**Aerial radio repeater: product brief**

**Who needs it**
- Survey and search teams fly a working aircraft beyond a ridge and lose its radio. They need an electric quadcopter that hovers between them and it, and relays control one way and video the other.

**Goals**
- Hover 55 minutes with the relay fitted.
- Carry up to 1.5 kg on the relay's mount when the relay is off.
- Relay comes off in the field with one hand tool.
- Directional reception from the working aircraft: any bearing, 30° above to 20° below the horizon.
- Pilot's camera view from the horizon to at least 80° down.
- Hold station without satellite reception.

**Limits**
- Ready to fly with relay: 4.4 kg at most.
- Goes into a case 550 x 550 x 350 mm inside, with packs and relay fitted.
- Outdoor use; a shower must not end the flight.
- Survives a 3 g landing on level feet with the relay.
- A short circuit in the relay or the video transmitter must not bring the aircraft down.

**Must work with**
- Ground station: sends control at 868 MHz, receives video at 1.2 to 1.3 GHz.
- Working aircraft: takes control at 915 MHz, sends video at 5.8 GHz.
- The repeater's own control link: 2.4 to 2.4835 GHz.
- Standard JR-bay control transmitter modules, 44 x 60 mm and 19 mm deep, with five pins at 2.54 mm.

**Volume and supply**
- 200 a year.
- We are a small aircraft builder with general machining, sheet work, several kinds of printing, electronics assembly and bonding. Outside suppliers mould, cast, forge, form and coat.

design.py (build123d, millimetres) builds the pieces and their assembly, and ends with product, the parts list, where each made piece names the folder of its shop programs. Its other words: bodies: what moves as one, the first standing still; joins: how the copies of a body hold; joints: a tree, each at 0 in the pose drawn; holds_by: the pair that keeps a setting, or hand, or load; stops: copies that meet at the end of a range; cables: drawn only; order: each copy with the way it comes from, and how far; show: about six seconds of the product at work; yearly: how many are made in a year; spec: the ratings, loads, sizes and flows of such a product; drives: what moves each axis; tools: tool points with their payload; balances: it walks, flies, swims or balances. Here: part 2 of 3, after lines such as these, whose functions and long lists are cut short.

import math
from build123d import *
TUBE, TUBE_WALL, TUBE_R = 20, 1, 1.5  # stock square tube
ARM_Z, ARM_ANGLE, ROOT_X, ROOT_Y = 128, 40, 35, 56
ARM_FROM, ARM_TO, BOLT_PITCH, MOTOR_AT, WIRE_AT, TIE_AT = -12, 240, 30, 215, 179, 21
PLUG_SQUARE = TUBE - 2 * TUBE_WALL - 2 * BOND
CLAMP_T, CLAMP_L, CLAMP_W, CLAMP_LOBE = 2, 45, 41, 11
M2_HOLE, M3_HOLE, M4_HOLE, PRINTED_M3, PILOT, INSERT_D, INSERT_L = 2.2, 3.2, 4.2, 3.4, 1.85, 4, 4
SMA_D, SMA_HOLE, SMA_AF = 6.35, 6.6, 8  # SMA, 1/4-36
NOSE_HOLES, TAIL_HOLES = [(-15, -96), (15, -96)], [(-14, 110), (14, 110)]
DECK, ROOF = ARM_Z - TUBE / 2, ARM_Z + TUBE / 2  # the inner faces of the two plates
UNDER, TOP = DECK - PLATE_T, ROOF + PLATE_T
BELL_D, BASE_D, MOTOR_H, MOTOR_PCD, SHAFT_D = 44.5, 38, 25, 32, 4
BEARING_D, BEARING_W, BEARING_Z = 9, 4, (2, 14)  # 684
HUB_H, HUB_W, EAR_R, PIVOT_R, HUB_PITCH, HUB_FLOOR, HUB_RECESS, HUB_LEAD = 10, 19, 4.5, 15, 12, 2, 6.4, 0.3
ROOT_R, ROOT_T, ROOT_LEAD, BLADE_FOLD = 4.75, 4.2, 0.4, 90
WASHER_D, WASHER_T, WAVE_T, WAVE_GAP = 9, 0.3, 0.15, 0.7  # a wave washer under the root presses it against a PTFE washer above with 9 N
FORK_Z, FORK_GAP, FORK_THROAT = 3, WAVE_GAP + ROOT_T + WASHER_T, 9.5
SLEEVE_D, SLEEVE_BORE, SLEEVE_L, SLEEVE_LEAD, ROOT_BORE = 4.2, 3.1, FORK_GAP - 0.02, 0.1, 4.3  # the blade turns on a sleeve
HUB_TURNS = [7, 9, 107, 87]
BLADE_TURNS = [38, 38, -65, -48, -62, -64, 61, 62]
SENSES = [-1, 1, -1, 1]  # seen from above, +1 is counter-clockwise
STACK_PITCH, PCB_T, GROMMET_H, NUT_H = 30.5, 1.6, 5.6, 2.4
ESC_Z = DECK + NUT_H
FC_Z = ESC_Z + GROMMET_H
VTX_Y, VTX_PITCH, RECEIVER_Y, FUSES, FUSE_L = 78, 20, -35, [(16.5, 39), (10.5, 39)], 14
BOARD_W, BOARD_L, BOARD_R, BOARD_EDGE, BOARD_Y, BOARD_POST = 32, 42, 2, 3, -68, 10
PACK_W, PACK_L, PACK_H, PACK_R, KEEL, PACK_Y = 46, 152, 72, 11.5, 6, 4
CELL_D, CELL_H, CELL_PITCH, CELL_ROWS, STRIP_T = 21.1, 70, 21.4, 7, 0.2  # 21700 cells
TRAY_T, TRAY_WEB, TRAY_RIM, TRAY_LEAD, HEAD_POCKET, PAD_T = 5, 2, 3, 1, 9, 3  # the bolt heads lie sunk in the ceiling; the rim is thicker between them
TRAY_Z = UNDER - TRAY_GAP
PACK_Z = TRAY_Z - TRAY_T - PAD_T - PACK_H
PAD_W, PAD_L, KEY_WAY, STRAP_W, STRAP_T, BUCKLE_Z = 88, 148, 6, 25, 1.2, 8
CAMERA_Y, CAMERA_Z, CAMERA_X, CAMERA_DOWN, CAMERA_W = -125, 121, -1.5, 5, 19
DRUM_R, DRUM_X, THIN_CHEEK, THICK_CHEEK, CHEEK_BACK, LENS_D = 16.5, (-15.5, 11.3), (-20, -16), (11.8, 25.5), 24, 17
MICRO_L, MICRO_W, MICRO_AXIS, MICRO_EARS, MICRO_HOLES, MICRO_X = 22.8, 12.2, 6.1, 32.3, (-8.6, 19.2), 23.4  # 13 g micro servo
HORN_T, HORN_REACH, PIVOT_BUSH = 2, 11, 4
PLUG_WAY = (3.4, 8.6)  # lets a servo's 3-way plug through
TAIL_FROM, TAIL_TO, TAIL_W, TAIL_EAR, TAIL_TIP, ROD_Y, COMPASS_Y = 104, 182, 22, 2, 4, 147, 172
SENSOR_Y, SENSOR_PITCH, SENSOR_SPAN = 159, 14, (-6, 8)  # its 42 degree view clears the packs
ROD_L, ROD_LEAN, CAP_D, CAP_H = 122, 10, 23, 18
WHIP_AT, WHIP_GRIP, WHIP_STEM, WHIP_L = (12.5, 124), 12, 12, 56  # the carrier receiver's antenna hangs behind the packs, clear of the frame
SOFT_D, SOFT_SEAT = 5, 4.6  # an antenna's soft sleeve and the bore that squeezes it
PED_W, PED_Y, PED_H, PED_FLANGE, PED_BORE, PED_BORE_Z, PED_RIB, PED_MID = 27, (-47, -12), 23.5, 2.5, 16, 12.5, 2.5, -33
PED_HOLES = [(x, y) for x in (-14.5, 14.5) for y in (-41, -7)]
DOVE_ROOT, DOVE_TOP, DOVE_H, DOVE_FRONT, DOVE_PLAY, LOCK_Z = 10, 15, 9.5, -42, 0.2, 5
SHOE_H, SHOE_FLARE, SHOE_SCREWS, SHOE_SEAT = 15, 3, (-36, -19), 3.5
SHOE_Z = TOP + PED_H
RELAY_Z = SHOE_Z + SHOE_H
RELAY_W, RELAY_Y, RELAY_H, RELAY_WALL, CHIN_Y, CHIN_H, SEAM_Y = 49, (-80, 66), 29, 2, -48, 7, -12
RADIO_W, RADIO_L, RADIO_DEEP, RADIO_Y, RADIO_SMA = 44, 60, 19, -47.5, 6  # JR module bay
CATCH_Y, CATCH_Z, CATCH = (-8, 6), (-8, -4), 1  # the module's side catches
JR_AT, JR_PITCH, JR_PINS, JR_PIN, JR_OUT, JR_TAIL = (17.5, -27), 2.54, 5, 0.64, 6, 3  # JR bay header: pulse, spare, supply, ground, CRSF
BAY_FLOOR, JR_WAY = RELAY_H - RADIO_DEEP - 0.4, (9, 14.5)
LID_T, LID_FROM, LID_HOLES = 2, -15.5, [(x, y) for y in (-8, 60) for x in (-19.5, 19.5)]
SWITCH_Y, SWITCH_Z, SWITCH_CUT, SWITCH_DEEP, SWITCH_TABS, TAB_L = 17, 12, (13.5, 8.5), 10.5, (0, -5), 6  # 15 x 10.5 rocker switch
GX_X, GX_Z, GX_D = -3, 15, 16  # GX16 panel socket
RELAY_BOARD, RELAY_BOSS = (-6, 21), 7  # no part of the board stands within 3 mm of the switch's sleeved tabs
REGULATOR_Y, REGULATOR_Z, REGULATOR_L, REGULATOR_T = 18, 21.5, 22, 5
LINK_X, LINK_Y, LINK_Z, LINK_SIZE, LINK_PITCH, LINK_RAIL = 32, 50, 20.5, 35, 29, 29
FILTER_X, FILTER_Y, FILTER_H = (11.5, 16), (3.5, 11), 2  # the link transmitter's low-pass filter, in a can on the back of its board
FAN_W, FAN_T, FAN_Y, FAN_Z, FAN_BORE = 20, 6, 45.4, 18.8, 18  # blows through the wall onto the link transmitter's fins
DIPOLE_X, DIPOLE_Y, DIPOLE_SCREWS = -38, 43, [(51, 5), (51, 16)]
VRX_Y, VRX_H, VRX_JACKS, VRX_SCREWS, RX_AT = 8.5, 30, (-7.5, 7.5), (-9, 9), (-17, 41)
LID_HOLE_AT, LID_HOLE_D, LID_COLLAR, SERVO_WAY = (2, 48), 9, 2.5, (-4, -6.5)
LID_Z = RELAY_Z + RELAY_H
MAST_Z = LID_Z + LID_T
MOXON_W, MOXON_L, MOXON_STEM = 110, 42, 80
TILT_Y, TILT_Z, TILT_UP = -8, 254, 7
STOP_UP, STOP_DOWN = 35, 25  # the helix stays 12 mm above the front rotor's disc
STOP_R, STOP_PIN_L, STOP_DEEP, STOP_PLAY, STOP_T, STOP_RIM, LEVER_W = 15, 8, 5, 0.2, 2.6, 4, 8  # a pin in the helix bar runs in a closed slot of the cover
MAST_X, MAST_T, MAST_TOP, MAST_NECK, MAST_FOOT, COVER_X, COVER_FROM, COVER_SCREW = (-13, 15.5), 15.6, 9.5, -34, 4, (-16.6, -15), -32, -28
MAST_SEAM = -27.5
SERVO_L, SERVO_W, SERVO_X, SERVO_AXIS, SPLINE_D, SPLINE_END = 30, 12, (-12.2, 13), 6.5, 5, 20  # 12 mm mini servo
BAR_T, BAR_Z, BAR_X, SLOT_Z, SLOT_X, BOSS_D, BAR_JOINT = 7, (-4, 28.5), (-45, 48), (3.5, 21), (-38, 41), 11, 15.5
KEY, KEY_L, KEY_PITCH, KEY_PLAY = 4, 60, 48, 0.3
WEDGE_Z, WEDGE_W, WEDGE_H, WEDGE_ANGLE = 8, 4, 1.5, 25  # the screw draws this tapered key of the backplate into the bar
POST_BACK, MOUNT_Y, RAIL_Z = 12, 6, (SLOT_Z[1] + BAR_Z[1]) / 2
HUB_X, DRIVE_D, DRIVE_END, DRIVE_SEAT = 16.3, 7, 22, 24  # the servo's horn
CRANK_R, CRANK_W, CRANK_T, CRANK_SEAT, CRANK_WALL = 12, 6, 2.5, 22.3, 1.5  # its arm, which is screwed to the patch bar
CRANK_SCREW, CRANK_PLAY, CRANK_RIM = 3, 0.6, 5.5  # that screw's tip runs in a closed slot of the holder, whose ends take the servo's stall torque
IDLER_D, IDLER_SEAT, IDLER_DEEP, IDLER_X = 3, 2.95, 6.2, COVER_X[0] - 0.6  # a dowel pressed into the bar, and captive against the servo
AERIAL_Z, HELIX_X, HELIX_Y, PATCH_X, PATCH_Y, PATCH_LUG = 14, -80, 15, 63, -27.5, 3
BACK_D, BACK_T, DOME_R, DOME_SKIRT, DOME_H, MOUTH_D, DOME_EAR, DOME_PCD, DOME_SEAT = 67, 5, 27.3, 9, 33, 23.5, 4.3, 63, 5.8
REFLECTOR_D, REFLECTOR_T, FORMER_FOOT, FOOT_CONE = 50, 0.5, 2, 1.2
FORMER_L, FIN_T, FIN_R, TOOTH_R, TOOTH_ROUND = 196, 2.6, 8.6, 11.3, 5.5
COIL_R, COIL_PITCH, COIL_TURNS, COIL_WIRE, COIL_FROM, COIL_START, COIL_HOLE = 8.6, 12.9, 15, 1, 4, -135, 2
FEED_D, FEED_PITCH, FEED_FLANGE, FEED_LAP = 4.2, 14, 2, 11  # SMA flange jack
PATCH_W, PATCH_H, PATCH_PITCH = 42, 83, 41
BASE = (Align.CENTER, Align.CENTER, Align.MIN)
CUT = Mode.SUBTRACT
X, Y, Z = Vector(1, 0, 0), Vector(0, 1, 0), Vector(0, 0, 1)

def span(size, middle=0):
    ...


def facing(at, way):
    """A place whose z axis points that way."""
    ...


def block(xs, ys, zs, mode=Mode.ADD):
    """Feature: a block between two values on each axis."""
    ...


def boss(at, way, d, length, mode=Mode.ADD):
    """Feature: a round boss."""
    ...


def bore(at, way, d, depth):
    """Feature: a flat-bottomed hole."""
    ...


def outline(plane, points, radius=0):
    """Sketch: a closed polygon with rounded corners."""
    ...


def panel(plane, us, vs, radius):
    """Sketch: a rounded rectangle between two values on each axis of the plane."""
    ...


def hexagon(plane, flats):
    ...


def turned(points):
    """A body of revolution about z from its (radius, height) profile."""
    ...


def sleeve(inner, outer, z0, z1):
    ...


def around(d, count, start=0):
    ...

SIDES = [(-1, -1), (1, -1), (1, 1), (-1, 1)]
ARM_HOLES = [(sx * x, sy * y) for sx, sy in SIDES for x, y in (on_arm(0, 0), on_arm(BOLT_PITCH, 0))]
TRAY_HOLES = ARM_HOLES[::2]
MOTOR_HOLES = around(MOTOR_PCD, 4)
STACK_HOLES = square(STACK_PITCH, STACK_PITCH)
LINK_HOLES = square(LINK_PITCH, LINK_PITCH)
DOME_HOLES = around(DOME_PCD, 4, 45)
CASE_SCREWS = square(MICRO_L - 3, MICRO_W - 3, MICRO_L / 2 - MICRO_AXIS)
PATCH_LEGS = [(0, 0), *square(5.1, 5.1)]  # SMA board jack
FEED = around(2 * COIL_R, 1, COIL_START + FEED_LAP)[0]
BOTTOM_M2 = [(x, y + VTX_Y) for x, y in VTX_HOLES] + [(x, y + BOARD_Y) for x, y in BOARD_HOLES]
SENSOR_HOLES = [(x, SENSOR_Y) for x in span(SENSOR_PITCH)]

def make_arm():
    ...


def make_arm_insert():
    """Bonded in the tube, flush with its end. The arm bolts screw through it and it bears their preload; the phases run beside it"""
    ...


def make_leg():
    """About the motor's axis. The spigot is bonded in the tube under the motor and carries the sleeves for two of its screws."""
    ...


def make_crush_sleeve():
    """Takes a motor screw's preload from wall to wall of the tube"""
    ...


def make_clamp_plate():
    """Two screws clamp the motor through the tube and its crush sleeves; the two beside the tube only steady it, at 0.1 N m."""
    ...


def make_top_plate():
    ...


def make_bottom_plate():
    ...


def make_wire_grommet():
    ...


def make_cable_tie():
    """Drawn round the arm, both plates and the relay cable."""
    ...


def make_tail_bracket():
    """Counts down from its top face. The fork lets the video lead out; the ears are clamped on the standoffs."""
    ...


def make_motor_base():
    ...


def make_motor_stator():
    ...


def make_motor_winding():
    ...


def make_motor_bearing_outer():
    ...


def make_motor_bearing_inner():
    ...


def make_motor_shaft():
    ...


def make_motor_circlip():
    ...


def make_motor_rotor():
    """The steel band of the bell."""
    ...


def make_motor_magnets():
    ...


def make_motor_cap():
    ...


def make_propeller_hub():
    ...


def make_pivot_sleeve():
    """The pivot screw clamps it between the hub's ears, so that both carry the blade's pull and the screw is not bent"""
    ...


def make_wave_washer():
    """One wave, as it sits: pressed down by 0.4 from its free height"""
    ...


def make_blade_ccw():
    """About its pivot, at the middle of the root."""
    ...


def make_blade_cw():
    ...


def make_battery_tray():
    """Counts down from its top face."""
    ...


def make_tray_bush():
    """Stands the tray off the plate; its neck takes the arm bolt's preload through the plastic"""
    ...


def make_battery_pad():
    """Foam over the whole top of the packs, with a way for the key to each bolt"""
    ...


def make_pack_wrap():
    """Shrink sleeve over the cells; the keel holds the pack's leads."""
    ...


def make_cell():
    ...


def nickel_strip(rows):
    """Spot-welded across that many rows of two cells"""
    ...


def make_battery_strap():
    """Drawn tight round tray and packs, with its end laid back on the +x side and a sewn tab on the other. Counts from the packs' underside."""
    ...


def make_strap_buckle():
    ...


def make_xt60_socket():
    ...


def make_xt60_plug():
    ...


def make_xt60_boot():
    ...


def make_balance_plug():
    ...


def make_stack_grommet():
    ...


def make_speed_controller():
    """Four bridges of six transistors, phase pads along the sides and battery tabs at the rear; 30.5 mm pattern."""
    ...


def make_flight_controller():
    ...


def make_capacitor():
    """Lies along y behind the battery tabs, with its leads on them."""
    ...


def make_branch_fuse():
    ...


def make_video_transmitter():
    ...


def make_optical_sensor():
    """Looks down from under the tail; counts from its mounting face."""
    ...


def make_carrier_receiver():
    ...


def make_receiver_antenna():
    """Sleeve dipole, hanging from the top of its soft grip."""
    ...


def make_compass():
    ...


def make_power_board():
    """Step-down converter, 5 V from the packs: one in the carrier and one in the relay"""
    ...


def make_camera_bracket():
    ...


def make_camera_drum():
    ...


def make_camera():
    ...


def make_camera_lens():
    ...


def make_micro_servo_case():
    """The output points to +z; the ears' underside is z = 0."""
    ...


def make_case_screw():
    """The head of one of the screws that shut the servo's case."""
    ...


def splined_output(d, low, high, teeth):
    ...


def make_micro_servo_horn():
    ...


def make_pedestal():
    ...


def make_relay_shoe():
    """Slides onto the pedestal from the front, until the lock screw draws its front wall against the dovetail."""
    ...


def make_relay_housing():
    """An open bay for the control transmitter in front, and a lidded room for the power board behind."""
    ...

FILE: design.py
def make_relay_lid():
    with BuildPart() as lid:
        extrude(panel(Plane.XY, span(RELAY_W - 0.4), (LID_FROM, RELAY_Y[1]), 1), LID_T)
        boss((*LID_HOLE_AT, LID_T), Z, LID_HOLE_D + 3.2, LID_COLLAR)  # keeps the rain on the lid out of the cable hole
        for d, places in ((PRINTED_M3, LID_HOLES), (M2_HOLE + 0.2, [(x, VRX_Y) for x in VRX_SCREWS]), (LID_HOLE_D, [LID_HOLE_AT])):
            with Locations(*places):
                Hole(d / 2)
    return lid.part


def make_dipole_holder():
    """In the housing's coordinates."""
    wall = -RELAY_W / 2
    with BuildPart() as holder:
        extrude(panel(Plane.XY, (DIPOLE_X - 4.4, DIPOLE_X + 4.4), (DIPOLE_Y - 5, DIPOLE_Y + 4), 1), 21)
        block((DIPOLE_X + 2, wall), (DIPOLE_Y - 3, DIPOLE_SCREWS[0][0] + 5), (0, 21))
        bore((DIPOLE_X, DIPOLE_Y, 0), Z, 2.4, 21)
        bore((DIPOLE_X, DIPOLE_Y, 6), Z, SOFT_SEAT, 21)
        for y, z in DIPOLE_SCREWS:
            bore((wall, y, z), -X, M2_HOLE + 0.2, 2)
            bore((wall - 2, y, z), -X, 4.8, 14)
    return holder.part


def make_dipole():
    return turned([(0, -41), (0.8, -41), (0.8, 0), (2.5, 0), (2.5, 14), (3.6, 24), (3.6, 32), (2, 45), (0.8, 45), (0.8, 99), (0, 99)])


def make_control_transmitter():
    """JR-bay module; z = 0 is the underside of its cover."""
    half, side = RADIO_L / 2 + 2, RADIO_W / 2
    with BuildPart() as radio:
        extrude(panel(Plane.XY, span(RADIO_W), span(RADIO_L), 1.5), -RADIO_DEEP)
        loft([panel(Plane.XY, span(RELAY_W - 0.6), (-half, half - 0.5), 1.5), panel(Plane.XY.offset(2.5), span(RELAY_W - 4), (1.5 - half, half - 2), 1.5)])
        loft([panel(Plane.XY.offset(2), span(35), (-5, half - 2.5), 8), panel(Plane.XY.offset(8), span(23), (3, half - 5), 6)])
        loft([panel(Plane.XY.offset(2), span(29), (0.5 - half, 2), 1), panel(Plane.XY.offset(12), span(13), (0.5 - half, 11 - half), 1)])
        bore((0, 15, 8), -Z, 17, 0.6)
        bore((0, 15, 8), -Z, 11, 3)
        for s in (-1, 1):
            with Locations((s * 18.5, -22, 2.5)), GridLocations(0, 3, 1, 4):
                Box(5, 1.3, 1.6, mode=CUT)
            block((s * (side - 3), s * (side - 1.4)), CATCH_Y, (-15, 3), CUT)
            for y in CATCH_Y:
                block((s * (side - 3), s * RELAY_W), span(0.6, y), (-15, 3), CUT)
            barb = [(side - 0.5, CATCH_Z[0]), (side, CATCH_Z[0]), (side + CATCH, CATCH_Z[1] - 0.6), (side + CATCH, CATCH_Z[1]), (side - 0.5, CATCH_Z[1])]
            extrude(outline(Plane.XZ.offset(-sum(CATCH_Y) / 2), [(s * x, z) for x, z in barb]), 5, both=True)
        boss((0, 1 - half, RADIO_SMA + 0.8), -Y, SMA_D, 9)
        with Locations((JR_AT[0], JR_AT[1] - RADIO_Y, -RADIO_DEEP)), GridLocations(0, JR_PITCH, 1, JR_PINS):  # its socket
            Box(JR_PIN, JR_PIN, JR_OUT + 1, align=BASE, mode=CUT)
    return radio.part


def make_bay_header_pin():
    """z = 0 is the underside of the bar"""
    with BuildPart() as pin:
        block(span(JR_PIN), span(JR_PIN), (-JR_TAIL, JR_PITCH + JR_OUT))
        chamfer(pin.edges().group_by(Axis.Z)[-1], 0.2)
    return pin.part


def make_bay_header_bar():
    with BuildPart() as bar:
        Box(JR_PITCH, JR_PINS * JR_PITCH, JR_PITCH, align=BASE)
        with GridLocations(0, JR_PITCH, 1, JR_PINS):
            Box(JR_PIN, JR_PIN, JR_PITCH, align=BASE, mode=CUT)
    return bar.part


def make_link_fan():
    """Blows along +z; frame and impeller as one"""
    with BuildPart() as fan:
        extrude(panel(Plane.XY, span(FAN_W), span(FAN_W), 1.5), FAN_T)
        Hole(FAN_BORE / 2 + 0.3)
        boss((0, 0, 0.4), Z, 9, FAN_T - 0.4)
        with Locations((0, 0, FAN_T - 0.8)), PolarLocations(7.5, 4, 45):
            Box(7, 1, 0.8, align=BASE)
        with Locations((0, 0, 2.6)), PolarLocations(6.3, 7):
            Box(4.6, 4.4, 0.4, rotation=(40, 0, 0))
    return fan.part


def make_servo_regulator():
    """In a shrink sleeve; x = 0 is the taped face"""
    with BuildPart() as unit:
        extrude(panel(Plane.XZ, (0, REGULATOR_T), span(11), 1), REGULATOR_L / 2, both=True)
    return unit.part


def make_transmitter_fan():
    with BuildPart() as fan:
        Cylinder(2.6, 2.4, align=BASE)
        with Locations((0, 0, 1.2)), PolarLocations(3.7, 7):
            Box(2.8, 2.4, 0.5, rotation=(30, 0, 0))
        Cylinder(5.4, 0.3, align=BASE)
    return fan.part


def make_frame_antenna_stem():
    """Along +z from the mouth of its SMA plug, with a grip ring and the feed block."""
    with BuildPart() as stem:
        add(turned([(0, 6), (SMA_D / 2, 6), (SMA_D / 2, 0), (6.3, 0), (6.3, 6.5), (3.2, 6.5), (3.2, 19), (2.2, 21), (2.2, MOXON_STEM - 22), (0, MOXON_STEM - 22)]))
        with PolarLocations(6.6, 12):
            Cylinder(0.9, 6.5, align=BASE, mode=CUT)
        extrude(hexagon(Plane.XY.offset(6.5), SMA_AF), 3.5)
        extrude(panel(Plane.XZ.offset(1), span(15), (MOXON_STEM - 24, MOXON_STEM - 10), 4), -3.4)
    return stem.part


def make_frame_antenna():
    """Moxon board; its rear edge is y = 0."""
    with BuildPart() as board:
        with BuildSketch():
            with Locations((0, -MOXON_L / 2)):
                RectangleRounded(MOXON_W, MOXON_L, 5)
                with GridLocations(58, 0, 2, 1):
                    RectangleRounded(37, 24, 6, mode=CUT)
                with GridLocations(MOXON_W - 7, 14, 2, 2):
                    SlotOverall(9, 2.4, rotation=90, mode=CUT)
            Polygon((-14, -1), (14, -1), (7.5, 8), (7.5, 20), (-7.5, 20), (-7.5, 8), align=None)
        extrude(amount=-1.2)
    return board.part


def make_link_transmitter():
    """Open 1.2 GHz video board; z = 0 is the face on the bosses, its SMA jack points to +x and is fed through the low-pass filter."""
    with BuildPart() as unit:
        with BuildSketch():
            Rectangle(LINK_SIZE - 2, LINK_SIZE - 4)
            with Locations(*LINK_HOLES):
                Circle(3)
                Circle(1.2, mode=CUT)
        extrude(amount=PCB_T)
        block(span(22), span(22), (-5, 0))
        with Locations((0, 0, -5)), GridLocations(3.6, 0, 6, 1):  # the fins stand upright
            Box(1.8, 22, 3, align=BASE, mode=CUT)
        for xs, ys, high in (((-3, 9), (-3, 10), 2), ((-15.5, -10.5), (-8, 8), 4), ((-8, -5), (2, 11), 1.2), ((-8, -3), (-12, -7), 2.5), ((0, 4), (-12, -6), 1), ((6, 10), (-11, -6), 1.6), ((11, 14), (4, 10), 1)):
            block(xs, ys, (PCB_T, PCB_T + high))
        block(FILTER_X, FILTER_Y, (-FILTER_H, 0))
        block((13, 18.5), span(6.5), span(6.5, PCB_T / 2))
        boss((18.5, 0, PCB_T / 2), X, SMA_D, 8)
    return unit.part


def make_sma_nut():
    """The coupling nut of an SMA plug, along +z from its mouth."""
    with BuildPart() as nut:
        extrude(hexagon(Plane.XY, SMA_AF), 8)
        boss((0, 0, 8), Z, 5.6, 3)
        bore((0, 0, 0), Z, SMA_D, 4)
    return nut.part


def make_sma_boot():
    return turned([(0, 11), (2.6, 11), (2.6, 17), (1.6, 20), (0, 20)])


V_ROOT, V_FORK, V_TIPS = (62, 40), (66, 61), [(51, 110), (104, 64)]  # from the mouth of its plug, rearward and up


def make_v_antenna_lead():
    with BuildPart() as lead:
        with BuildLine(Plane.YZ):
            Spline((11, 0), (38, 13), V_ROOT, (V_ROOT[0] + 2, V_ROOT[1] + 12), tangents=((1, 0), (0.1, 1)))
        with BuildSketch(Plane.XZ.offset(-11)):
            Circle(2.2)
        sweep()
    return lead.part


def make_v_antenna():
    (ry, rz), (fy, fz), ((ay, az), (by, bz)) = V_ROOT, V_FORK, V_TIPS
    rim = [(ry - 3, rz + 1), (ry + 7, rz), (fy + 5, fz - 9), (by, bz - 4), (by, bz + 3), (fy + 2, fz + 2), (ay + 3, az), (ay - 3, az - 1), (fy - 8, fz - 4)]
    with BuildPart() as board:
        extrude(outline(Plane.YZ.offset(2.2), rim, 1.2), 1.2)
    return board.part


def make_rod_antenna():
    """Stands on the nut of its SMA plug."""
    lean = Rot(-ROD_LEAN, 0, 0)
    with BuildPart() as rod:
        boss((0, 0, 8), Z, 6.6, 16)
        bore((0, 0, 8), Z, 5.6, 3)
        with Locations(Pos(0, 0, 22) * lean):
            add(turned([(0, 0), (2.2, 0), (2.2, ROD_L - 3), (3, ROD_L - 3), (3, ROD_L), (CAP_D / 2 - 2, ROD_L), (CAP_D / 2, ROD_L + 2), (CAP_D / 2, ROD_L + CAP_H - 2), (CAP_D / 2 - 2, ROD_L + CAP_H), (0, ROD_L + CAP_H)]))
        fillet([e for e in rod.edges().filter_by(GeomType.CIRCLE) if e.radius > CAP_D / 2 - 2.1], 1.5)
    return rod.part


def make_sma_bulkhead():
    """z = 0 bears under the panel."""
    with BuildPart() as jack:
        extrude(hexagon(Plane.XY, SMA_AF), -3)
        boss((0, 0, -3), -Z, 5, 6)
        boss((0, 0, 0), Z, SMA_D, 11)
    return jack.part


def make_video_receiver():
    """Two-input 5.8 GHz receiver, upright behind the servo."""
    with BuildPart() as unit:
        extrude(panel(Plane.XY, span(27), span(12), 1.5), VRX_H)
        for x in VRX_JACKS:
            boss((x, 0, VRX_H), Z, SMA_D, 7)
        for x in VRX_SCREWS:
            bore((x, 0, 0), Z, 2, 5)
    return unit.part


def make_control_receiver():
    with BuildPart() as unit:
        block(span(14), span(26), (0, 2.5))
        block(span(10), (0, 11), (2.5, 4))
        block(span(12), (-11.5, -1.5), (2.5, 7))
        extrude(panel(Plane.XY.offset(7), span(2.6, SERVO_WAY[0]), span(7.8, SERVO_WAY[1]), 0.4), -4, mode=CUT)
    return unit.part


def make_servo_plug():
    with BuildPart() as plug:
        extrude(panel(Plane.XY, span(2.64), span(7.84), 0.4), 11)
    return plug.part


def make_rocker_switch():
    """z = 0 is the panel's face."""
    with BuildPart() as switch:
        extrude(panel(Plane.XY, span(15), span(10.5), 1), 1.5)
        block(span(SWITCH_CUT[0] - 0.1), span(SWITCH_CUT[1] - 0.1), (-SWITCH_DEEP, 0))
        for s in (-1, 1):  # sprung catches behind the panel
            end = SWITCH_CUT[0] / 2
            block((s * (end - 1.4), s * end), span(SWITCH_CUT[1]), (-8, 0.6 - RELAY_WALL), CUT)
            catch = [(end - 0.7, -9), (end - 0.05, -9), (end - 0.05, -6), (end + 0.6, -2.6), (end + 0.6, -RELAY_WALL), (end - 0.7, -RELAY_WALL)]
            extrude(outline(Plane.XZ, [(s * x, z) for x, z in catch]), 2, both=True)
        extrude(outline(Plane.XZ, [(-5, 1), (5, 1), (5, 4.2), (0, 2.4), (-5, 2.2)]), 3.3, both=True)
        for x in SWITCH_TABS:
            block(span(0.5, x), span(2.8), (-SWITCH_DEEP - TAB_L, -SWITCH_DEEP))
    return switch.part


def make_tab_sleeve():
    """Shrunk over a switch tab and its soldered wire; z = 0 is the switch's back"""
    with BuildPart() as boot:
        extrude(panel(Plane.XY, span(2.4), span(3.8), 0.9), -TAB_L - 2)
        block(span(0.46), span(2.76), (-TAB_L, 0), CUT)
        bore((0, 0, -TAB_L), -Z, 1.6, 2)
    return boot.part


def make_relay_socket():
    """GX16; z = 0 is the panel's inner face."""
    return turned([(0, -12), (4.4, -12), (4.4, -7.5), (8, -7.5), (8, -2.5), (9.5, -2.5), (9.5, 0), (GX_D / 2, 0), (GX_D / 2, 11.5), (6.6, 11.5), (6.6, 1), (0, 1)])


def make_relay_plug():
    """GX16, in the socket's coordinates."""
    return turned([(0, 1), (6.45, 1), (6.45, 11.5), (GX_D / 2, 11.5), (GX_D / 2, 4.5), (9.5, 4.5), (9.5, 15), (8.5, 15), (8.5, 26), (5.5, 31), (5.5, 38), (0, 38)])

# ---------------------------------------------------------------- antenna tilt

def stop_ends(radius, play):
    """y and z of both ends of a stop slot, for a pin at this radius."""
    lost = math.degrees(play / 2 / radius)
    return [around(2 * radius, 1, angle)[0] for angle in (lost - STOP_UP, STOP_DOWN - lost)]


def stop_wing(x, radius, pin, play, rim):
    """Sketch: a wing behind the mast, with the slot whose ends stop the tilt"""
    low, high = stop_ends(radius, play)
    with BuildSketch(Plane.YZ.offset(x)) as sketch:
        with BuildLine():
            way_of_pin = ThreePointArc(low, (radius, 0), high)
        SlotArc(way_of_pin, 2 * rim)
        Polygon((0, low[1] - rim), (low[0], low[1] - rim), (radius, 0), (high[0], MAST_TOP), (0, MAST_TOP), align=None)
        SlotArc(way_of_pin, pin + play, mode=CUT)
    return sketch.sketch


def make_servo_holder():
    """About the tilt axis. The servo slides in from -x; its lead and plug pass through the neck. The wing stops the servo's horn."""
    foot = MAST_Z - TILT_Z
    with BuildPart() as holder:
        extrude(panel(Plane.YZ.offset(COVER_X[1]), span(MAST_T), (MAST_NECK, MAST_TOP), 1.2), MAST_X[1] - COVER_X[1])
        extrude(stop_wing(MAST_X[1], CRANK_R, CRANK_SCREW, CRANK_PLAY, CRANK_RIM), -STOP_T)
        block((COVER_X[1], MAST_X[0]), span(MAST_T), (COVER_FROM - 0.2, MAST_TOP), CUT)
        seam = [(-MAST_T / 2, MAST_SEAM - 0.5), (0.5 - MAST_T / 2, MAST_SEAM), (-MAST_T / 2, MAST_SEAM + 0.5)]
        extrude(outline(Plane.YZ.offset(MAST_X[0]), seam), MAST_X[1] - MAST_X[0], mode=CUT)
        block(span(27), span(MAST_T - 2), (foot, MAST_NECK))
        extrude(panel(Plane.XY.offset(foot), span(RELAY_W - 1), span(MAST_T - 2), 3), MAST_FOOT)
        block((MAST_X[0], SERVO_X[1]), span(SERVO_W + 0.3), (SERVO_AXIS - SERVO_L - 0.15, SERVO_AXIS + 0.15), CUT)
        bore((0, 0, 0), X, 9.4, MAST_X[1])
        block((0, MAST_X[1]), span(PLUG_WAY[0]), span(PLUG_WAY[1], -17), CUT)
        block(span(RELAY_W), span(PLUG_WAY[1]), span(PLUG_WAY[0], MAST_NECK - 1.2), CUT)
        for y in span(8):
            bore((MAST_X[0], y, COVER_SCREW), X, PILOT, 6)
        for x, _ in LID_HOLES[:2]:
            bore((x, 0, foot), Z, PRINTED_M3, MAST_FOOT)
    return holder.part


def make_servo_cover():
    """Shuts the servo in, and carries the idler pivot and, behind the mast, the slot whose ends stop the helix bar."""
    with BuildPart() as cover:
        extrude(panel(Plane.YZ.offset(COVER_X[1]), span(MAST_T), (COVER_FROM, MAST_TOP), 1.2), MAST_X[0] - COVER_X[1])
        extrude(panel(Plane.YZ.offset(COVER_X[0]), span(MAST_T), (-21, MAST_TOP), 1.2), COVER_X[1] - COVER_X[0])
        extrude(stop_wing(COVER_X[0], STOP_R, IDLER_D, STOP_PLAY, STOP_RIM), STOP_T)
        block((MAST_X[0], SERVO_X[0]), span(SERVO_W - 0.1), (SERVO_AXIS - SERVO_L + 0.1, SERVO_AXIS - 0.1))
        bore((COVER_X[0], 0, 0), X, IDLER_D + STOP_PLAY, 5)
        for y in span(8):
            bore((COVER_X[1], y, COVER_SCREW), X, M2_HOLE + 0.2, 3)
    return cover.part


def make_tilt_servo_case():
    with BuildPart() as case:
        extrude(panel(Plane.YZ.offset(SERVO_X[0]), span(SERVO_W), (SERVO_AXIS - SERVO_L, SERVO_AXIS), 1), SERVO_X[1] - SERVO_X[0])
        boss((SERVO_X[1], 0, 0), X, 9, 3)
        bore((SERVO_X[1] + 3, 0, 0), -X, SPLINE_D + 0.2, 3)
    return case.part


def lever(x, reach, width):
    """Sketch: an arm from the tilt axis to the rear."""
    with BuildSketch(Plane.YZ.offset(x)) as sketch:
        with Locations((reach / 2, 0)):
            SlotCenterToCenter(reach, width)
    return sketch.sketch


def make_tilt_servo_horn():
    with BuildPart() as horn:
        boss((HUB_X, 0, 0), X, DRIVE_D, DRIVE_END - HUB_X)
        extrude(lever(HUB_X, CRANK_R, CRANK_W), CRANK_T)
        bore((HUB_X, 0, 0), X, SPLINE_D, SPLINE_END - HUB_X)
        bore((HUB_X, 0, 0), X, M2_HOLE, 6)
        bore((HUB_X, CRANK_R, 0), X, CRANK_SCREW, CRANK_T)  # M3
    return horn.part


def wedge(plane, x, depth):
    """Sketch: the tapered key's section, standing on x."""
    tip = WEDGE_W / 2 - depth * math.tan(math.radians(WEDGE_ANGLE))
    return outline(plane, [(x, WEDGE_Z - WEDGE_W / 2), (x + depth, WEDGE_Z - tip), (x + depth, WEDGE_Z + tip), (x, WEDGE_Z + WEDGE_W / 2)])


def crossbar_half(side):
    """The rails and end post on one side, with a socket for the key; a screw draws the key against the socket's rear wall."""
    end = BAR_X[side > 0]
    with BuildPart() as half:
        with BuildSketch(Plane.XZ):
            with Locations((sum(BAR_X) / 2, sum(BAR_Z) / 2)):
                RectangleRounded(BAR_X[1] - BAR_X[0], BAR_Z[1] - BAR_Z[0], 2)
            with Locations((sum(SLOT_X) / 2, sum(SLOT_Z) / 2)):
                RectangleRounded(SLOT_X[1] - SLOT_X[0], SLOT_Z[1] - SLOT_Z[0], 8, mode=CUT)
        extrude(amount=BAR_T / 2, both=True)
        fillet([e for k in (0, -1) for e in half.faces().sort_by(Axis.Y)[k].edges()], 1.5)
        block((side * BAR_JOINT, end), span(BAR_T), BAR_Z, Mode.INTERSECT)
        block(span(2 * HUB_X + 4), span(BAR_T), span(12), CUT)
        block(span(KEY_L + 1), (-KEY / 2 - KEY_PLAY, KEY / 2), span(KEY + KEY_PLAY, RAIL_Z), CUT)
        bore((side * KEY_PITCH / 2, 0, RAIL_Z), Y, M2_HOLE + 0.2, BAR_T)
    return half.part


def make_helix_bar():
    half = crossbar_half(-1)
    with BuildPart() as bar:
        add(half)
        extrude(panel(Plane.YZ.offset(BAR_X[0]), (0, POST_BACK), (BAR_Z[0] + 2, BAR_Z[1] - 2), 2), SLOT_X[0] - BAR_X[0])
        boss((IDLER_X, 0, 0), -X, BOSS_D, 5)
        extrude(lever(IDLER_X, STOP_R, LEVER_W), -STOP_DEEP - 2)
        bore((IDLER_X, 0, 0), -X, IDLER_SEAT, IDLER_DEEP)
        bore((IDLER_X, STOP_R, 0), -X, IDLER_SEAT, STOP_DEEP)
        bore((SLOT_X[0] - 1.5, MOUNT_Y, AERIAL_Z), X, 8.4, 10)
        bore((BAR_X[0], MOUNT_Y, AERIAL_Z), X, PRINTED_M3, 8)
        extrude(wedge(Plane((0, POST_BACK, AERIAL_Z), X, -Y), BAR_X[0], WEDGE_H + 0.3), POST_BACK - 1, mode=CUT)
    return bar.part


def make_patch_bar():
    half = crossbar_half(1)
    with BuildPart() as bar:
        add(half)
        boss((HUB_X, 0, 0), X, BOSS_D, 7)
        boss((HUB_X + 7, 0, 0), X, BOSS_D - 1.4, 2.4)
        extrude(panel(Plane.XZ.offset(BAR_T / 2), (BAR_X[1] - 4, PATCH_X + 8), span(16, AERIAL_Z), 3), -PATCH_LUG)
        bore((PATCH_X, -BAR_T / 2, AERIAL_Z), Y, SMA_HOLE, PATCH_LUG)
        extrude(lever(HUB_X, CRANK_R, CRANK_W + 2 * CRANK_WALL), CRANK_SEAT - HUB_X)
        extrude(lever(HUB_X, CRANK_R, CRANK_W + 0.2), CRANK_T, mode=CUT)
        bore((HUB_X, 0, 0), X, DRIVE_D + 0.2, DRIVE_END - HUB_X)
        bore((HUB_X, CRANK_R, 0), X, M3_HOLE, CRANK_SEAT - HUB_X)
        bore((HUB_X, 0, 0), X, M2_HOLE + 0.1, 10)
        bore((DRIVE_SEAT, 0, 0), X, 4.2, BAR_X[1])  # way in for the horn screw
    return bar.part


def make_bar_joiner():
    """About the middle of the upper rail."""
    with BuildPart() as joiner:
        with BuildSketch(Plane.YZ):
            RectangleRounded(BAR_T + 0.6, BAR_Z[1] - SLOT_Z[1] + 0.6, 1.6)
            Rectangle(KEY + KEY_PLAY, KEY + KEY_PLAY, mode=CUT)
        extrude(amount=BAR_JOINT, both=True)
    return joiner.part


def make_bar_key():
    """Carries the servo's torque from the patch bar to the helix bar"""
    with BuildPart() as key:
        Box(KEY_L, KEY, KEY)
        for x in span(KEY_PITCH):
            bore((x, KEY / 2, 0), -Y, 2, KEY)  # M2
    return key.part


def flange_outline(plane, play):
    with BuildSketch(plane) as sketch:
        SlotOverall(FEED_PITCH + 5 + 2 * play, 7 + 2 * play)
    return sketch.sketch


def make_helix_backplate():
    """z = 0 is the face under the reflector; the helix points to +z."""
    reach = BAR_X[0] - HELIX_X
    with BuildPart() as plate:
        with BuildSketch():
            Circle(BACK_D / 2)
            with Locations(*DOME_HOLES):
                Circle(DOME_EAR)
        extrude(amount=-BACK_T)
        block((DOME_R + 0.5, reach), span(24), (-BACK_T, HELIX_Y - 1))
        extrude(wedge(Plane.XY.offset(HELIX_Y - POST_BACK), reach, WEDGE_H), POST_BACK - 1.5)
        bore((reach, 0, HELIX_Y - MOUNT_Y), -X, INSERT_D, 5.6)
        with Locations(*DOME_HOLES):
            Hole(INSERT_D / 2)
        with Locations(FEED):
            Hole(SMA_D / 2 + 0.3)
        extrude(flange_outline(Plane((*FEED, 0)), 0.2), -FEED_FLANGE - 0.4, mode=CUT)  # holds the jack against a spanner
    return plate.part


def make_helix_reflector():
    with BuildPart() as disc:
        Cylinder(REFLECTOR_D / 2, REFLECTOR_T, align=BASE)
        with Locations(FEED):
            Hole(FEED_D / 2 + 0.05)
    return disc.part


def make_helix_dome():
    """Its inner cone centres and clamps the former's foot and the reflector on the backplate."""
    step, lip = REFLECTOR_T + FORMER_FOOT, MOUTH_D / 2
    with BuildPart() as dome:
        with BuildSketch(Plane.XZ):
            with BuildLine():
                Polyline((DOME_R, DOME_SKIRT), (DOME_R, 0), (REFLECTOR_D / 2 + 0.2, 0), (REFLECTOR_D / 2 + 0.2, step - FOOT_CONE - 0.2), (REFLECTOR_D / 2 - FOOT_CONE, step), (DOME_R - 2, DOME_SKIRT),
                         (DOME_R - 3.6, 18), (DOME_R - 7, 24), (lip, DOME_H - 1.5), (lip, DOME_H), (lip + 1.5, DOME_H))
                RadiusArc((lip + 1.5, DOME_H), (DOME_R, DOME_SKIRT), DOME_R + 1)
            make_face()
        revolve(axis=Axis.Z)
        with BuildSketch():
            with PolarLocations(DOME_PCD / 2, 4, 45):
                Circle(DOME_EAR)
                Polygon((-9, -10), (1.5, -4), (1.5, 4), (-9, 10), align=None)
            Circle(DOME_R - 1, mode=CUT)
        extrude(amount=DOME_SKIRT - 0.2)
        for x, y in DOME_HOLES:
            bore((x, y, 0), Z, PRINTED_M3, DOME_SEAT)
            bore((x, y, DOME_SEAT), Z, 6.2, DOME_H)
    return dome.part


def make_helix_former():
    """Four fins on a foot; the wire passes through a hole in each tooth."""
    with BuildPart() as former:
        boss((0, 0, REFLECTOR_T), Z, REFLECTOR_D, FORMER_FOOT)
        chamfer(former.edges().group_by(Axis.Z)[-1], FOOT_CONE)
        bore((*FEED, 0), Z, FEED_D + 0.4, 4)
        for angle in (0, 90, 180, 270):
            first = COIL_FROM + COIL_PITCH * ((angle - COIL_START) % 360) / 360
            passes = [(0, first + k * COIL_PITCH) for k in range(COIL_TURNS)]
            with BuildSketch(Plane.XZ.rotated((0, 0, angle))):
                with Locations((0, REFLECTOR_T + 1)):
                    Rectangle(FIN_R, FORMER_L, align=Align.MIN)
                with Locations(*passes):
                    with Locations((TOOTH_R - TOOTH_ROUND, 0)):
                        Circle(TOOTH_ROUND)
                    with Locations((COIL_R, 0)):
                        Circle(COIL_HOLE / 2, mode=CUT)
                with Locations((0, REFLECTOR_T + 1)):
                    Rectangle(TOOTH_R + 1, FORMER_L, align=Align.MIN, mode=Mode.INTERSECT)
            extrude(amount=FIN_T / 2, both=True)
    return former.part


def make_helix_wire():
    with BuildPart() as wire:
        with BuildLine():
            path = Helix(COIL_PITCH, COIL_PITCH * COIL_TURNS, COIL_R)
        with BuildSketch(Plane(origin=path @ 0, z_dir=path % 0)):
            Circle(COIL_WIRE / 2)
        sweep(is_frenet=True)
    return wire.part


def make_helix_feed():
    """SMA flange jack: its flange is soldered behind the reflector at z = 0, and the wire lies in the cup of its insulated pin"""
    with BuildPart() as jack:
        extrude(flange_outline(Plane.XY, 0), -FEED_FLANGE)
        with GridLocations(FEED_PITCH, 0, 2, 1):
            Hole(1.2)
        boss((0, 0, -FEED_FLANGE), -Z, SMA_D, 8)
        boss((0, 0, 0), Z, FEED_D, REFLECTOR_T + 1)
        slope = math.atan(COIL_PITCH / (2 * math.pi * COIL_R))
        bend = COIL_R / math.cos(slope) ** 2
        boss((0, 0, 0), Z, FEED_D - 0.6, COIL_FROM + 2)
        with Locations(Pos(0, 0, COIL_FROM + COIL_PITCH * FEED_LAP / 360) * Rot(0, 0, COIL_START + FEED_LAP) * Rot(math.degrees(slope), 0, 0) * Pos(-bend, 0, 0)):
            Cylinder(2 * bend, 4, align=BASE, mode=CUT)
            Torus(bend, COIL_WIRE / 2 + 0.03, mode=CUT)
    return jack.part


def make_patch_board():
    """z = 0 is its front face."""
    with BuildPart() as board:
        with BuildSketch():
            SlotOverall(PATCH_H, PATCH_W, rotation=90)
            with Locations(*PATCH_LEGS):
                Circle(0.8, mode=CUT)
        extrude(amount=-PCB_T)
    return board.part


def make_patch_ground():
    """The plated ground disc under each element."""
    with BuildPart() as disc:
        Cylinder(17.5, 0.3, align=BASE)
        bore((0, -PATCH_PITCH / 2, 0), Z, 13, 1)
    return disc.part


def make_patch_element():
    """Driven disc and director, with a soldered pin through each of their lobes."""
    with BuildPart() as element:
        for z, d, start in ((3, 25, 90), (6.8, 18.6, 30)):
            for x, y in around(d, 3, start):
                boss((x, y, 0.3), Z, 1.6, z)
                with Locations((x, y, z + 1)):
                    Cone(1.4, 0.6, 0.9, align=BASE)
            with BuildSketch(Plane.XY.offset(z)):
                Circle(d / 2)
                with PolarLocations(d / 2, 3, start):
                    Circle(2.3)
            extrude(amount=1)
    return element.part


def make_patch_jack():
    """SMA jack with four soldered legs and a long barrel; z = 0 is the board's front face."""
    shoulder = PATCH_Y + BAR_T / 2
    with BuildPart() as jack:
        block(span(8), span(8), (-PCB_T - 2, -PCB_T))
        boss((0, 0, -PCB_T), -Z, SMA_D, 32)
        for x, y in PATCH_LEGS:
            boss((x, y, -PCB_T), Z, 1.6, PCB_T + 0.8)
            with Locations((x, y, 0)):
                Cone(1.9 if x else 1.2, 0.8, 0.6, align=BASE)  # solder
        extrude(hexagon(Plane.XY.offset(shoulder), SMA_AF + 1), 5)
    return jack.part


# ---------------------------------------------------------------- standard parts

HEADS = {2: (3.8, 1.5), 3: (5.5, 2.5), 4: (7, 3)}  # head and key of ISO 4762


def cap_screw(d, length):
    head, key = HEADS[d]
    with BuildPart() as screw:
        add(turned([(0, -length), (d * 0.38, -length), (d / 2, d * 0.12 - length), (d / 2, 0), (head / 2, 0), (head / 2, d * 0.9), (head / 2 - d * 0.1, d), (0, d)]))
        extrude(hexagon(Plane.XY.offset(d), key), -d * 0.55, mode=CUT)
    return screw.part


def button_screw(d, length):
    with BuildPart() as screw:
        with BuildSketch(Plane.XZ):
            with BuildLine():
                Polyline((d * 0.45, d * 0.55), (0, d * 0.55), (0, -length), (d * 0.38, -length), (d / 2, d * 0.12 - length), (d / 2, 0), (d * 0.95, 0), (d * 0.95, d * 0.1))
                RadiusArc((d * 0.95, d * 0.1), (d * 0.45, d * 0.55), -d * 1.1)
            make_face()
        revolve(axis=Axis.Z)
        extrude(hexagon(Plane.XY.offset(d * 0.55), d / 2 + 0.5), -d * 0.35, mode=CUT)
    return screw.part


def tapping_screw(d, length):
    with BuildPart() as screw:
        add(turned([(0, -length), (0.2, -length), (d / 2, d * 0.8 - length), (d / 2, 0), (d * 0.95, 0), (d * 0.95, d * 0.46), (d * 0.64, d * 0.82), (0, d * 0.82)]))
        for a, b in ((d, 0.5), (0.5, d)):
            block(span(a), span(b), (d * 0.4, d), CUT)
    return screw.part


def dowel(d, length):
    return turned([(0, 0), (d * 0.4, 0), (d / 2, 0.4), (d / 2, length - 0.4), (d * 0.4, length), (0, length)])


def hex_nut(d, flats, high, collar=0, collar_z=(0, 0)):
    """A nut or standoff, with a round flange or locking collar if it has one."""
    with BuildPart() as nut:
        extrude(hexagon(Plane.XY, flats), high)
        if collar:
            boss((0, 0, collar_z[0]), Z, collar, collar_z[1] - collar_z[0])
        Hole(d / 2)
    return nut.part


# ---------------------------------------------------------------- places

def up(points, z):
    return [Pos(x, y, z) for x, y in points]


def down(points, z):
    return [Pos(x, y, z) * FLIP for x, y in points]


FLIP = Rot(180, 0, 0)
ARMS = [Pos(sx * ROOT_X, sy * ROOT_Y, ARM_Z) * Rot(0, 0, 90 - sx * 90 + sx * sy * ARM_ANGLE) for sx, sy in SIDES]
MOTORS = [arm * Pos(MOTOR_AT, 0, TUBE / 2) for arm in ARMS]
ROTORS = [Pos(motor.position) * Rot(0, 0, turn) for motor, turn in zip(MOTORS, HUB_TURNS)]
HUBS = [rotor * Pos(0, 0, MOTOR_H) for rotor in ROTORS]
PIVOTS = [hub * Rot(0, 0, turn) * Pos(PIVOT_R, 0, 0) for hub in HUBS for turn in (0, 180)]
BLADES = [pivot * Pos(0, 0, FORK_Z + WAVE_GAP + ROOT_T / 2) * Rot(0, 0, turn) for pivot, turn in zip(PIVOTS, BLADE_TURNS)]
PACKS = [Pos(x, PACK_Y, PACK_Z) for x in span(PACK_W)]
ROWS = [(k - (CELL_ROWS - 1) / 2) * CELL_PITCH for k in range(CELL_ROWS)]
CELL_Z = span(CELL_H, PACK_H / 2)
STRIP_Z = (CELL_Z[0] - STRIP_T, CELL_Z[1])
# Each pack has a main lead, plugged in as for flight, and a charge lead
POWER_PLUGS = [facing(at, way) * Rot(0, 0, 90) for at, way in (((-72, 56, 85), (-0.2, 0.8, -0.55)), ((72, 56, 78), (0.1, 0.8, -0.58)))]
CHARGE_PLUGS = [facing((-20, 128, 62), (0, -0.8, -0.6)), facing((44, 175, 37), (-0.1, -0.72, -0.68))]
BALANCE_PLUGS = [Plane((-69, 131, 12), x_dir=X, z_dir=-Z).location, Plane((10, 112, 42), x_dir=X, z_dir=-Z).location]
NOSE = Pos(0, CAMERA_Y, CAMERA_Z)
DRUM = NOSE * Rot(CAMERA_DOWN, 0, 0)
MICRO = NOSE * Plane((MICRO_X, 0, 0), x_dir=Y, z_dir=-X).location
RELAY = Pos(0, 0, RELAY_Z)
RADIO = Pos(0, RADIO_Y, LID_Z)
STEM = RADIO * Pos(0, -RADIO_L / 2 - 4, RADIO_SMA + 0.8) * Rot(90, 0, 0)
LINK = RELAY * Plane((LINK_X, LINK_Y, LINK_Z), x_dir=Y, z_dir=X).location
V_PLUG = Pos((LINK * Pos(22.5, 0, PCB_T / 2)).position)
ROD_PLUG = Pos(0, ROD_Y, ROOF - TAIL_TIP + 7)
SWITCH = RELAY * Plane((RELAY_W / 2, SWITCH_Y, SWITCH_Z), x_dir=Y, z_dir=X).location
HEADER = RELAY * Pos(*JR_AT, BAY_FLOOR - JR_PITCH)
REGULATOR = RELAY * Pos(RELAY_WALL - RELAY_W / 2, REGULATOR_Y, REGULATOR_Z)
LINK_FAN = RELAY * Plane((RELAY_W / 2 - RELAY_WALL - FAN_T, FAN_Y, FAN_Z), x_dir=Y, z_dir=X).location
GX = RELAY * facing((GX_X, RELAY_Y[1] - RELAY_WALL, GX_Z), Y)
MAST = Pos(0, TILT_Y, TILT_Z)
BAR = MAST * Rot(-TILT_UP, 0, 0)
JOINER = BAR * Pos(0, 0, RAIL_Z)
HELIX = BAR * Pos(HELIX_X, HELIX_Y, AERIAL_Z) * Rot(90, 0, 0)
HELIX_FEED = HELIX * Pos(*FEED, 0)
PATCH = BAR * Pos(PATCH_X, PATCH_Y, AERIAL_Z) * Rot(90, 0, 0)
PATCH_HALVES = [PATCH * Rot(0, 0, turn) * Pos(0, PATCH_PITCH / 2, 0) for turn in (0, 180)]
COAX_PLUGS = [*[Pos(x, VRX_Y, MAST_Z + VRX_H + 3) for x in VRX_JACKS], PATCH * Pos(0, 0, -PCB_T - 28) * FLIP, HELIX_FEED * Pos(0, 0, -6) * FLIP]
BOARDS = [Pos(0, BOARD_Y, DECK + BOARD_POST), RELAY * Pos(*RELAY_BOARD, RELAY_BOSS)]
SERVO_PLUG = Pos(*RX_AT, MAST_Z) * Pos(*SERVO_WAY, 3)

if __name__ == "__main__":
    arm, arm_insert, leg, clamp_plate, wire_grommet = make_arm(), make_arm_insert(), make_leg(), make_clamp_plate(), make_wire_grommet()
    base, stator, winding, shaft, circlip = make_motor_base(), make_motor_stator(), make_motor_winding(), make_motor_shaft(), make_motor_circlip()
    outer_ring, inner_ring, band, magnets, cap = make_motor_bearing_outer(), make_motor_bearing_inner(), make_motor_rotor(), make_motor_magnets(), make_motor_cap()
    hub, blade_cw, blade_ccw, blade_washer = make_propeller_hub(), make_blade_cw(), make_blade_ccw(), sleeve(ROOT_BORE, WASHER_D, 0, WASHER_T)
    pivot_sleeve, wave_washer, crush_sleeve = make_pivot_sleeve(), make_wave_washer(), make_crush_sleeve()
    branch_fuse, tab_sleeve, case_screw, header_pin = make_branch_fuse(), make_tab_sleeve(), make_case_screw(), make_bay_header_pin()
    wrap, cell, link_strip, end_strip = make_pack_wrap(), make_cell(), nickel_strip(2), nickel_strip(1)
    xt60_socket, xt60_plug, xt60_boot, balance_plug = make_xt60_socket(), make_xt60_plug(), make_xt60_boot(), make_balance_plug()
    grommet, power_board, sma_nut, sma_boot = make_stack_grommet(), make_power_board(), make_sma_nut(), make_sma_boot()
    patch_ground, patch_element = make_patch_ground(), make_patch_element()
    m2x5, m2x6, m2x8, m3x8, m3x10, m4x30 = (cap_screw(*size) for size in ((2, 5), (2, 6), (2, 8), (3, 8), (3, 10), (4, 30)))
    b3x6, b3x8, b3x10, b3x20, b3x25, b4x35 = (button_screw(*size) for size in ((3, 6), (3, 8), (3, 10), (3, 20), (3, 25), (4, 35)))
    tapping, servo_screw, insert = tapping_screw(2.2, 6.5), tapping_screw(2, 8), sleeve(3, INSERT_D, -INSERT_L, 0)
    nut, lock_nut, flange_nut, panel_nut = hex_nut(3, 5.5, NUT_H), hex_nut(3, 5.5, NUT_H, 5.2, (NUT_H, 4)), hex_nut(4, 7, 4.6, 10, (0, 1)), hex_nut(SMA_D, SMA_AF, 2)
    tray_bush, board_post, tail_post = make_tray_bush(), hex_nut(2, 4, BOARD_POST), sleeve(3, 5, 0, TUBE - TAIL_EAR)
    lock_screw = facing((0, (PED_Y[0] + DOVE_FRONT) / 2, SHOE_Z + LOCK_Z), -Y)
    assembly = Compound(children=[
        Pos(0, 0, UNDER) * make_bottom_plate(),  # Bottom plate-1
        Pos(0, 0, ROOF) * make_top_plate(),  # Top plate-1
        *[at * arm for at in ARMS],  # Arm
        *[at * arm_insert for at in ARMS],  # Arm insert
        *[at * Pos(MOTOR_AT, 0, 0) * leg for at in ARMS],  # Leg
        *[at * Pos(x, 0, -PLUG_SQUARE / 2) * crush_sleeve for at in ARMS for x in span(MOTOR_PCD, MOTOR_AT)],  # Crush sleeve
        *[at * Pos(WIRE_AT, 0, TUBE / 2) * wire_grommet for at in ARMS],  # Wire grommet
        *[at * Pos(0, 0, -TUBE - CLAMP_T) * clamp_plate for at in MOTORS],  # Clamp plate
        *[at * hole * b3x25 for at in MOTORS for hole in down(MOTOR_HOLES, -TUBE - CLAMP_T)],  # Motor screw, nylon patch
        *[at * b4x35 for at in down(TRAY_HOLES, TRAY_Z - TRAY_WEB)],  # Inner arm bolt
        *[at * m4x30 for at in down(ARM_HOLES[1::2], UNDER)],  # Outer arm bolt

        *[at * flange_nut for at in up(ARM_HOLES, TOP)],  # Serrated flange nut
        ARMS[2] * Pos(TIE_AT, 0, 0) * make_cable_tie(),  # Cable tie-1

        *[at * base for at in MOTORS],  # Motor base
        *[at * stator for at in MOTORS],  # Motor stator
        *[at * winding for at in MOTORS],  # Motor winding
        *[at * Pos(0, 0, z) * outer_ring for at in MOTORS for z in BEARING_Z],  # Motor bearing outer
        *[at * Pos(0, 0, z) * inner_ring for at in ROTORS for z in BEARING_Z],  # Motor bearing inner
        *[at * shaft for at in ROTORS],  # Motor shaft
        *[at * circlip for at in ROTORS],  # Motor circlip
        *[at * band for at in ROTORS],  # Motor rotor
        *[at * magnets for at in ROTORS],  # Motor magnets
        *[at * cap for at in ROTORS],  # Motor cap
        *[at * hub for at in HUBS],  # Propeller hub
        *[at * Pos(0, y, HUB_FLOOR) * b3x6 for at in HUBS for y in span(HUB_PITCH)],  # Hub screw, thread lock
        *[at * blade_cw for k, at in enumerate(BLADES) if SENSES[k // 2] < 0],  # Blade CW
        *[at * blade_ccw for k, at in enumerate(BLADES) if SENSES[k // 2] > 0],  # Blade CCW
        *[at * Pos(0, 0, FORK_Z) * pivot_sleeve for at in PIVOTS],  # Pivot sleeve
        *[at * Pos(0, 0, FORK_Z) * Rot(0, 0, 90) * wave_washer for at in PIVOTS],  # Wave washer
        *[at * Pos(0, 0, FORK_Z + FORK_GAP - WASHER_T) * blade_washer for at in PIVOTS],  # Blade washer
        *[at * Pos(0, 0, HUB_H) * b3x10 for at in PIVOTS],  # Pivot screw, thread lock

        *[at * tray_bush for at in down(TRAY_HOLES, UNDER)],  # Tray bush
        Pos(0, 0, TRAY_Z) * make_battery_tray(),  # Battery tray-1
        Pos(0, 0, PACK_Z + PACK_H) * make_battery_pad(),  # Battery pad-1
        *[at * wrap for at in PACKS],  # Battery pack
        *[at * Pos(x, y, CELL_Z[k % 2]) * Rot(180 * (k % 2), 0, 0) * cell for at in PACKS for k, y in enumerate(ROWS) for x in span(CELL_PITCH)],  # Cell
        *[at * Pos(0, y + CELL_PITCH / 2, STRIP_Z[1 - k % 2]) * link_strip for at in PACKS for k, y in enumerate(ROWS[:-1])],  # Link strip
        *[at * Pos(0, ROWS[-k], STRIP_Z[k]) * end_strip for at in PACKS for k in (0, 1)],  # End strip
        Pos(0, PACK_Y, PACK_Z) * make_battery_strap(),  # Battery strap-1
        Pos(PACK_W + STRAP_T + 0.7, PACK_Y, PACK_Z + BUCKLE_Z) * make_strap_buckle(),  # Strap buckle-1
        *[at * xt60_socket for at in POWER_PLUGS],  # XT60 socket
        *[at * xt60_plug for at in POWER_PLUGS + CHARGE_PLUGS],  # XT60 plug
        *[at * xt60_boot for at in [p * Pos(0, 0, -16) * FLIP for p in POWER_PLUGS] + [p * Pos(0, 0, 8) for p in POWER_PLUGS + CHARGE_PLUGS]],  # XT60 boot
        *[at * balance_plug for at in BALANCE_PLUGS],  # Balance plug

        *[at * b3x20 for at in down(STACK_HOLES, UNDER)],  # Stack screw
        *[at * nut for at in up(STACK_HOLES, DECK)],  # Stack nut
        Pos(0, 0, ESC_Z) * make_speed_controller(),  # Speed controller-1
        *[at * grommet for at in up(STACK_HOLES, ESC_Z)],  # Lower grommet
        Pos(0, 0, FC_Z) * make_flight_controller(),  # Flight controller-1
        *[at * grommet for at in up(STACK_HOLES, FC_Z)],  # Upper grommet
        *[at * lock_nut for at in up(STACK_HOLES, FC_Z + GROMMET_H) + down(PED_HOLES, ROOF)],  # Lock nut
        Pos(0, 26, DECK + 6.25) * make_capacitor(),  # Capacitor-1
        Pos(0, VTX_Y, DECK) * make_video_transmitter(),  # Video transmitter-1
        *[at * branch_fuse for at in up(FUSES, DECK)],  # Branch fuse
        Pos(0, RECEIVER_Y, DECK) * make_carrier_receiver(),  # Carrier receiver-1
        *[at * power_board for at in BOARDS],  # Power board
        *[at * board_post for at in up(BOTTOM_M2[4:], DECK)],  # Board standoff
        *[at * m2x6 for at in down(BOTTOM_M2, UNDER) + up(BOTTOM_M2[4:], DECK + BOARD_POST + PCB_T) + down([(x, VRX_Y) for x in VRX_SCREWS], LID_Z)],  # Module screw, nylon patch

        Pos(0, 0, ROOF) * make_tail_bracket(),  # Tail bracket-1
        *[at * tail_post for at in up(TAIL_HOLES, DECK)],  # Tail standoff
        Pos(0, SENSOR_Y, ROOF - TAIL_TIP) * make_optical_sensor(),  # Optical sensor-1
        *[at * m2x8 for at in up(SENSOR_HOLES, ROOF)],  # Sensor screw, nylon patch
        Pos(0, COMPASS_Y, ROOF) * make_compass(),  # Compass-1
        Pos(*WHIP_AT, DECK + WHIP_GRIP) * make_receiver_antenna(),  # Receiver antenna-1
        Pos(0, ROD_Y, ROOF - TAIL_TIP) * make_sma_bulkhead(),  # SMA bulkhead-1
        *[at * panel_nut for at in (Pos(0, ROD_Y, ROOF), BAR * facing((PATCH_X, PATCH_LUG - BAR_T / 2, AERIAL_Z), Y))],  # SMA panel nut
        ROD_PLUG * sma_nut,  # Rod antenna plug-1
        ROD_PLUG * make_rod_antenna(),  # Rod antenna-1

        NOSE * make_camera_bracket(),  # Camera bracket-1
        DRUM * make_camera_drum(),  # Camera drum-1
        DRUM * Pos(CAMERA_X, 0, 0) * make_camera(),  # Camera-1
        DRUM * facing((CAMERA_X, -16.5, 0), -Y) * make_camera_lens(),  # Camera lens-1
        MICRO * make_micro_servo_case(),  # Camera servo case-1
        *[MICRO * at * case_screw for at in up(CASE_SCREWS, -15.9)],  # Camera servo case screw
        MICRO * splined_output(4.8, 8.8, 13.8, 21),  # Camera servo output-1
        DRUM * Pos(DRUM_X[1] + 0.3 - HORN_T, 0, 0) * make_micro_servo_horn(),  # Camera servo horn-1
        DRUM * facing((DRUM_X[0], 0, 0), -X) * sleeve(M2_HOLE, PIVOT_BUSH, 0, 4),  # Pivot bush-1
        DRUM * facing((DRUM_X[0] - 4, 0, 0), -X) * cap_screw(2, 12),  # Camera screw, nylon patch-1

        Pos(0, 0, TOP) * make_pedestal(),  # Pedestal-1
        Pos(0, 0, SHOE_Z) * make_relay_shoe(),  # Relay shoe-1
        *[at * b3x8 for at in down([(0, y) for y in SHOE_SCREWS], RELAY_Z - SHOE_SEAT)],  # Shoe screw, nylon patch
        RELAY * make_relay_housing(),  # Relay housing-1
        Pos(0, 0, LID_Z) * make_relay_lid(),  # Relay lid-1
        HEADER * make_bay_header_bar(),  # Bay header bar-1
        *[HEADER * Pos(0, (k - JR_PINS // 2) * JR_PITCH, 0) * header_pin for k in range(JR_PINS)],  # Bay header pin
        REGULATOR * make_servo_regulator(),  # Servo regulator-1
        LINK_FAN * make_link_fan(),  # Link fan-1
        RADIO * make_control_transmitter(),  # Control transmitter-1
        RADIO * Pos(0, 15, 5) * make_transmitter_fan(),  # Transmitter fan-1
        STEM * make_frame_antenna_stem(),  # Frame antenna stem-1
        Pos(STEM.position) * Pos(0, -MOXON_STEM, -1) * make_frame_antenna(),  # Frame antenna-1
        LINK * make_link_transmitter(),  # Link transmitter-1
        V_PLUG * Rot(-90, 0, 0) * sma_nut,  # V antenna plug-1
        V_PLUG * make_v_antenna_lead(),  # V antenna lead-1
        V_PLUG * make_v_antenna(),  # V antenna-1
        RELAY * make_dipole_holder(),  # Dipole holder-1
        RELAY * Pos(DIPOLE_X, DIPOLE_Y, 6) * make_dipole(),  # Dipole-1
        Pos(0, VRX_Y, MAST_Z) * make_video_receiver(),  # Video receiver-1
        Pos(*RX_AT, MAST_Z) * make_control_receiver(),  # Control receiver-1
        SERVO_PLUG * make_servo_plug(),  # Servo plug-1
        SWITCH * make_rocker_switch(),  # Relay switch-1
        *[SWITCH * Pos(x, 0, -SWITCH_DEEP) * tab_sleeve for x in SWITCH_TABS],  # Tab sleeve
        GX * make_relay_socket(),  # Relay socket-1
        GX * Pos(0, 0, RELAY_WALL) * hex_nut(GX_D, 18, 2),  # Socket nut-1
        GX * make_relay_plug(),  # Relay plug-1

        MAST * make_servo_holder(),  # Servo holder-1
        MAST * make_servo_cover(),  # Servo cover-1
        MAST * make_tilt_servo_case(),  # Tilt servo case-1
        BAR * Rot(0, 90, 0) * splined_output(SPLINE_D, SERVO_X[1], SPLINE_END, 25),  # Tilt servo output-1
        BAR * make_tilt_servo_horn(),  # Tilt servo horn-1
        BAR * facing((DRIVE_SEAT, 0, 0), X) * m2x8,  # Horn screw, nylon patch-1
        BAR * facing((CRANK_SEAT, CRANK_R, 0), X) * m3x10,  # Horn arm screw, nylon patch-1
        BAR * facing((IDLER_X - IDLER_DEEP, 0, 0), X) * dowel(IDLER_D, 10),  # Idler pin-1
        BAR * facing((IDLER_X - STOP_DEEP, STOP_R, 0), X) * dowel(IDLER_D, STOP_PIN_L),  # Stop pin-1
        BAR * make_helix_bar(),  # Helix bar-1
        BAR * make_patch_bar(),  # Patch bar-1
        JOINER * make_bar_joiner(),  # Bar joiner-1
        JOINER * make_bar_key(),  # Bar key-1
        *[JOINER * facing((x, BAR_T / 2, 0), Y) * m2x5 for x in span(KEY_PITCH)],  # Key screw, nylon patch
        HELIX * make_helix_backplate(),  # Helix backplate-1
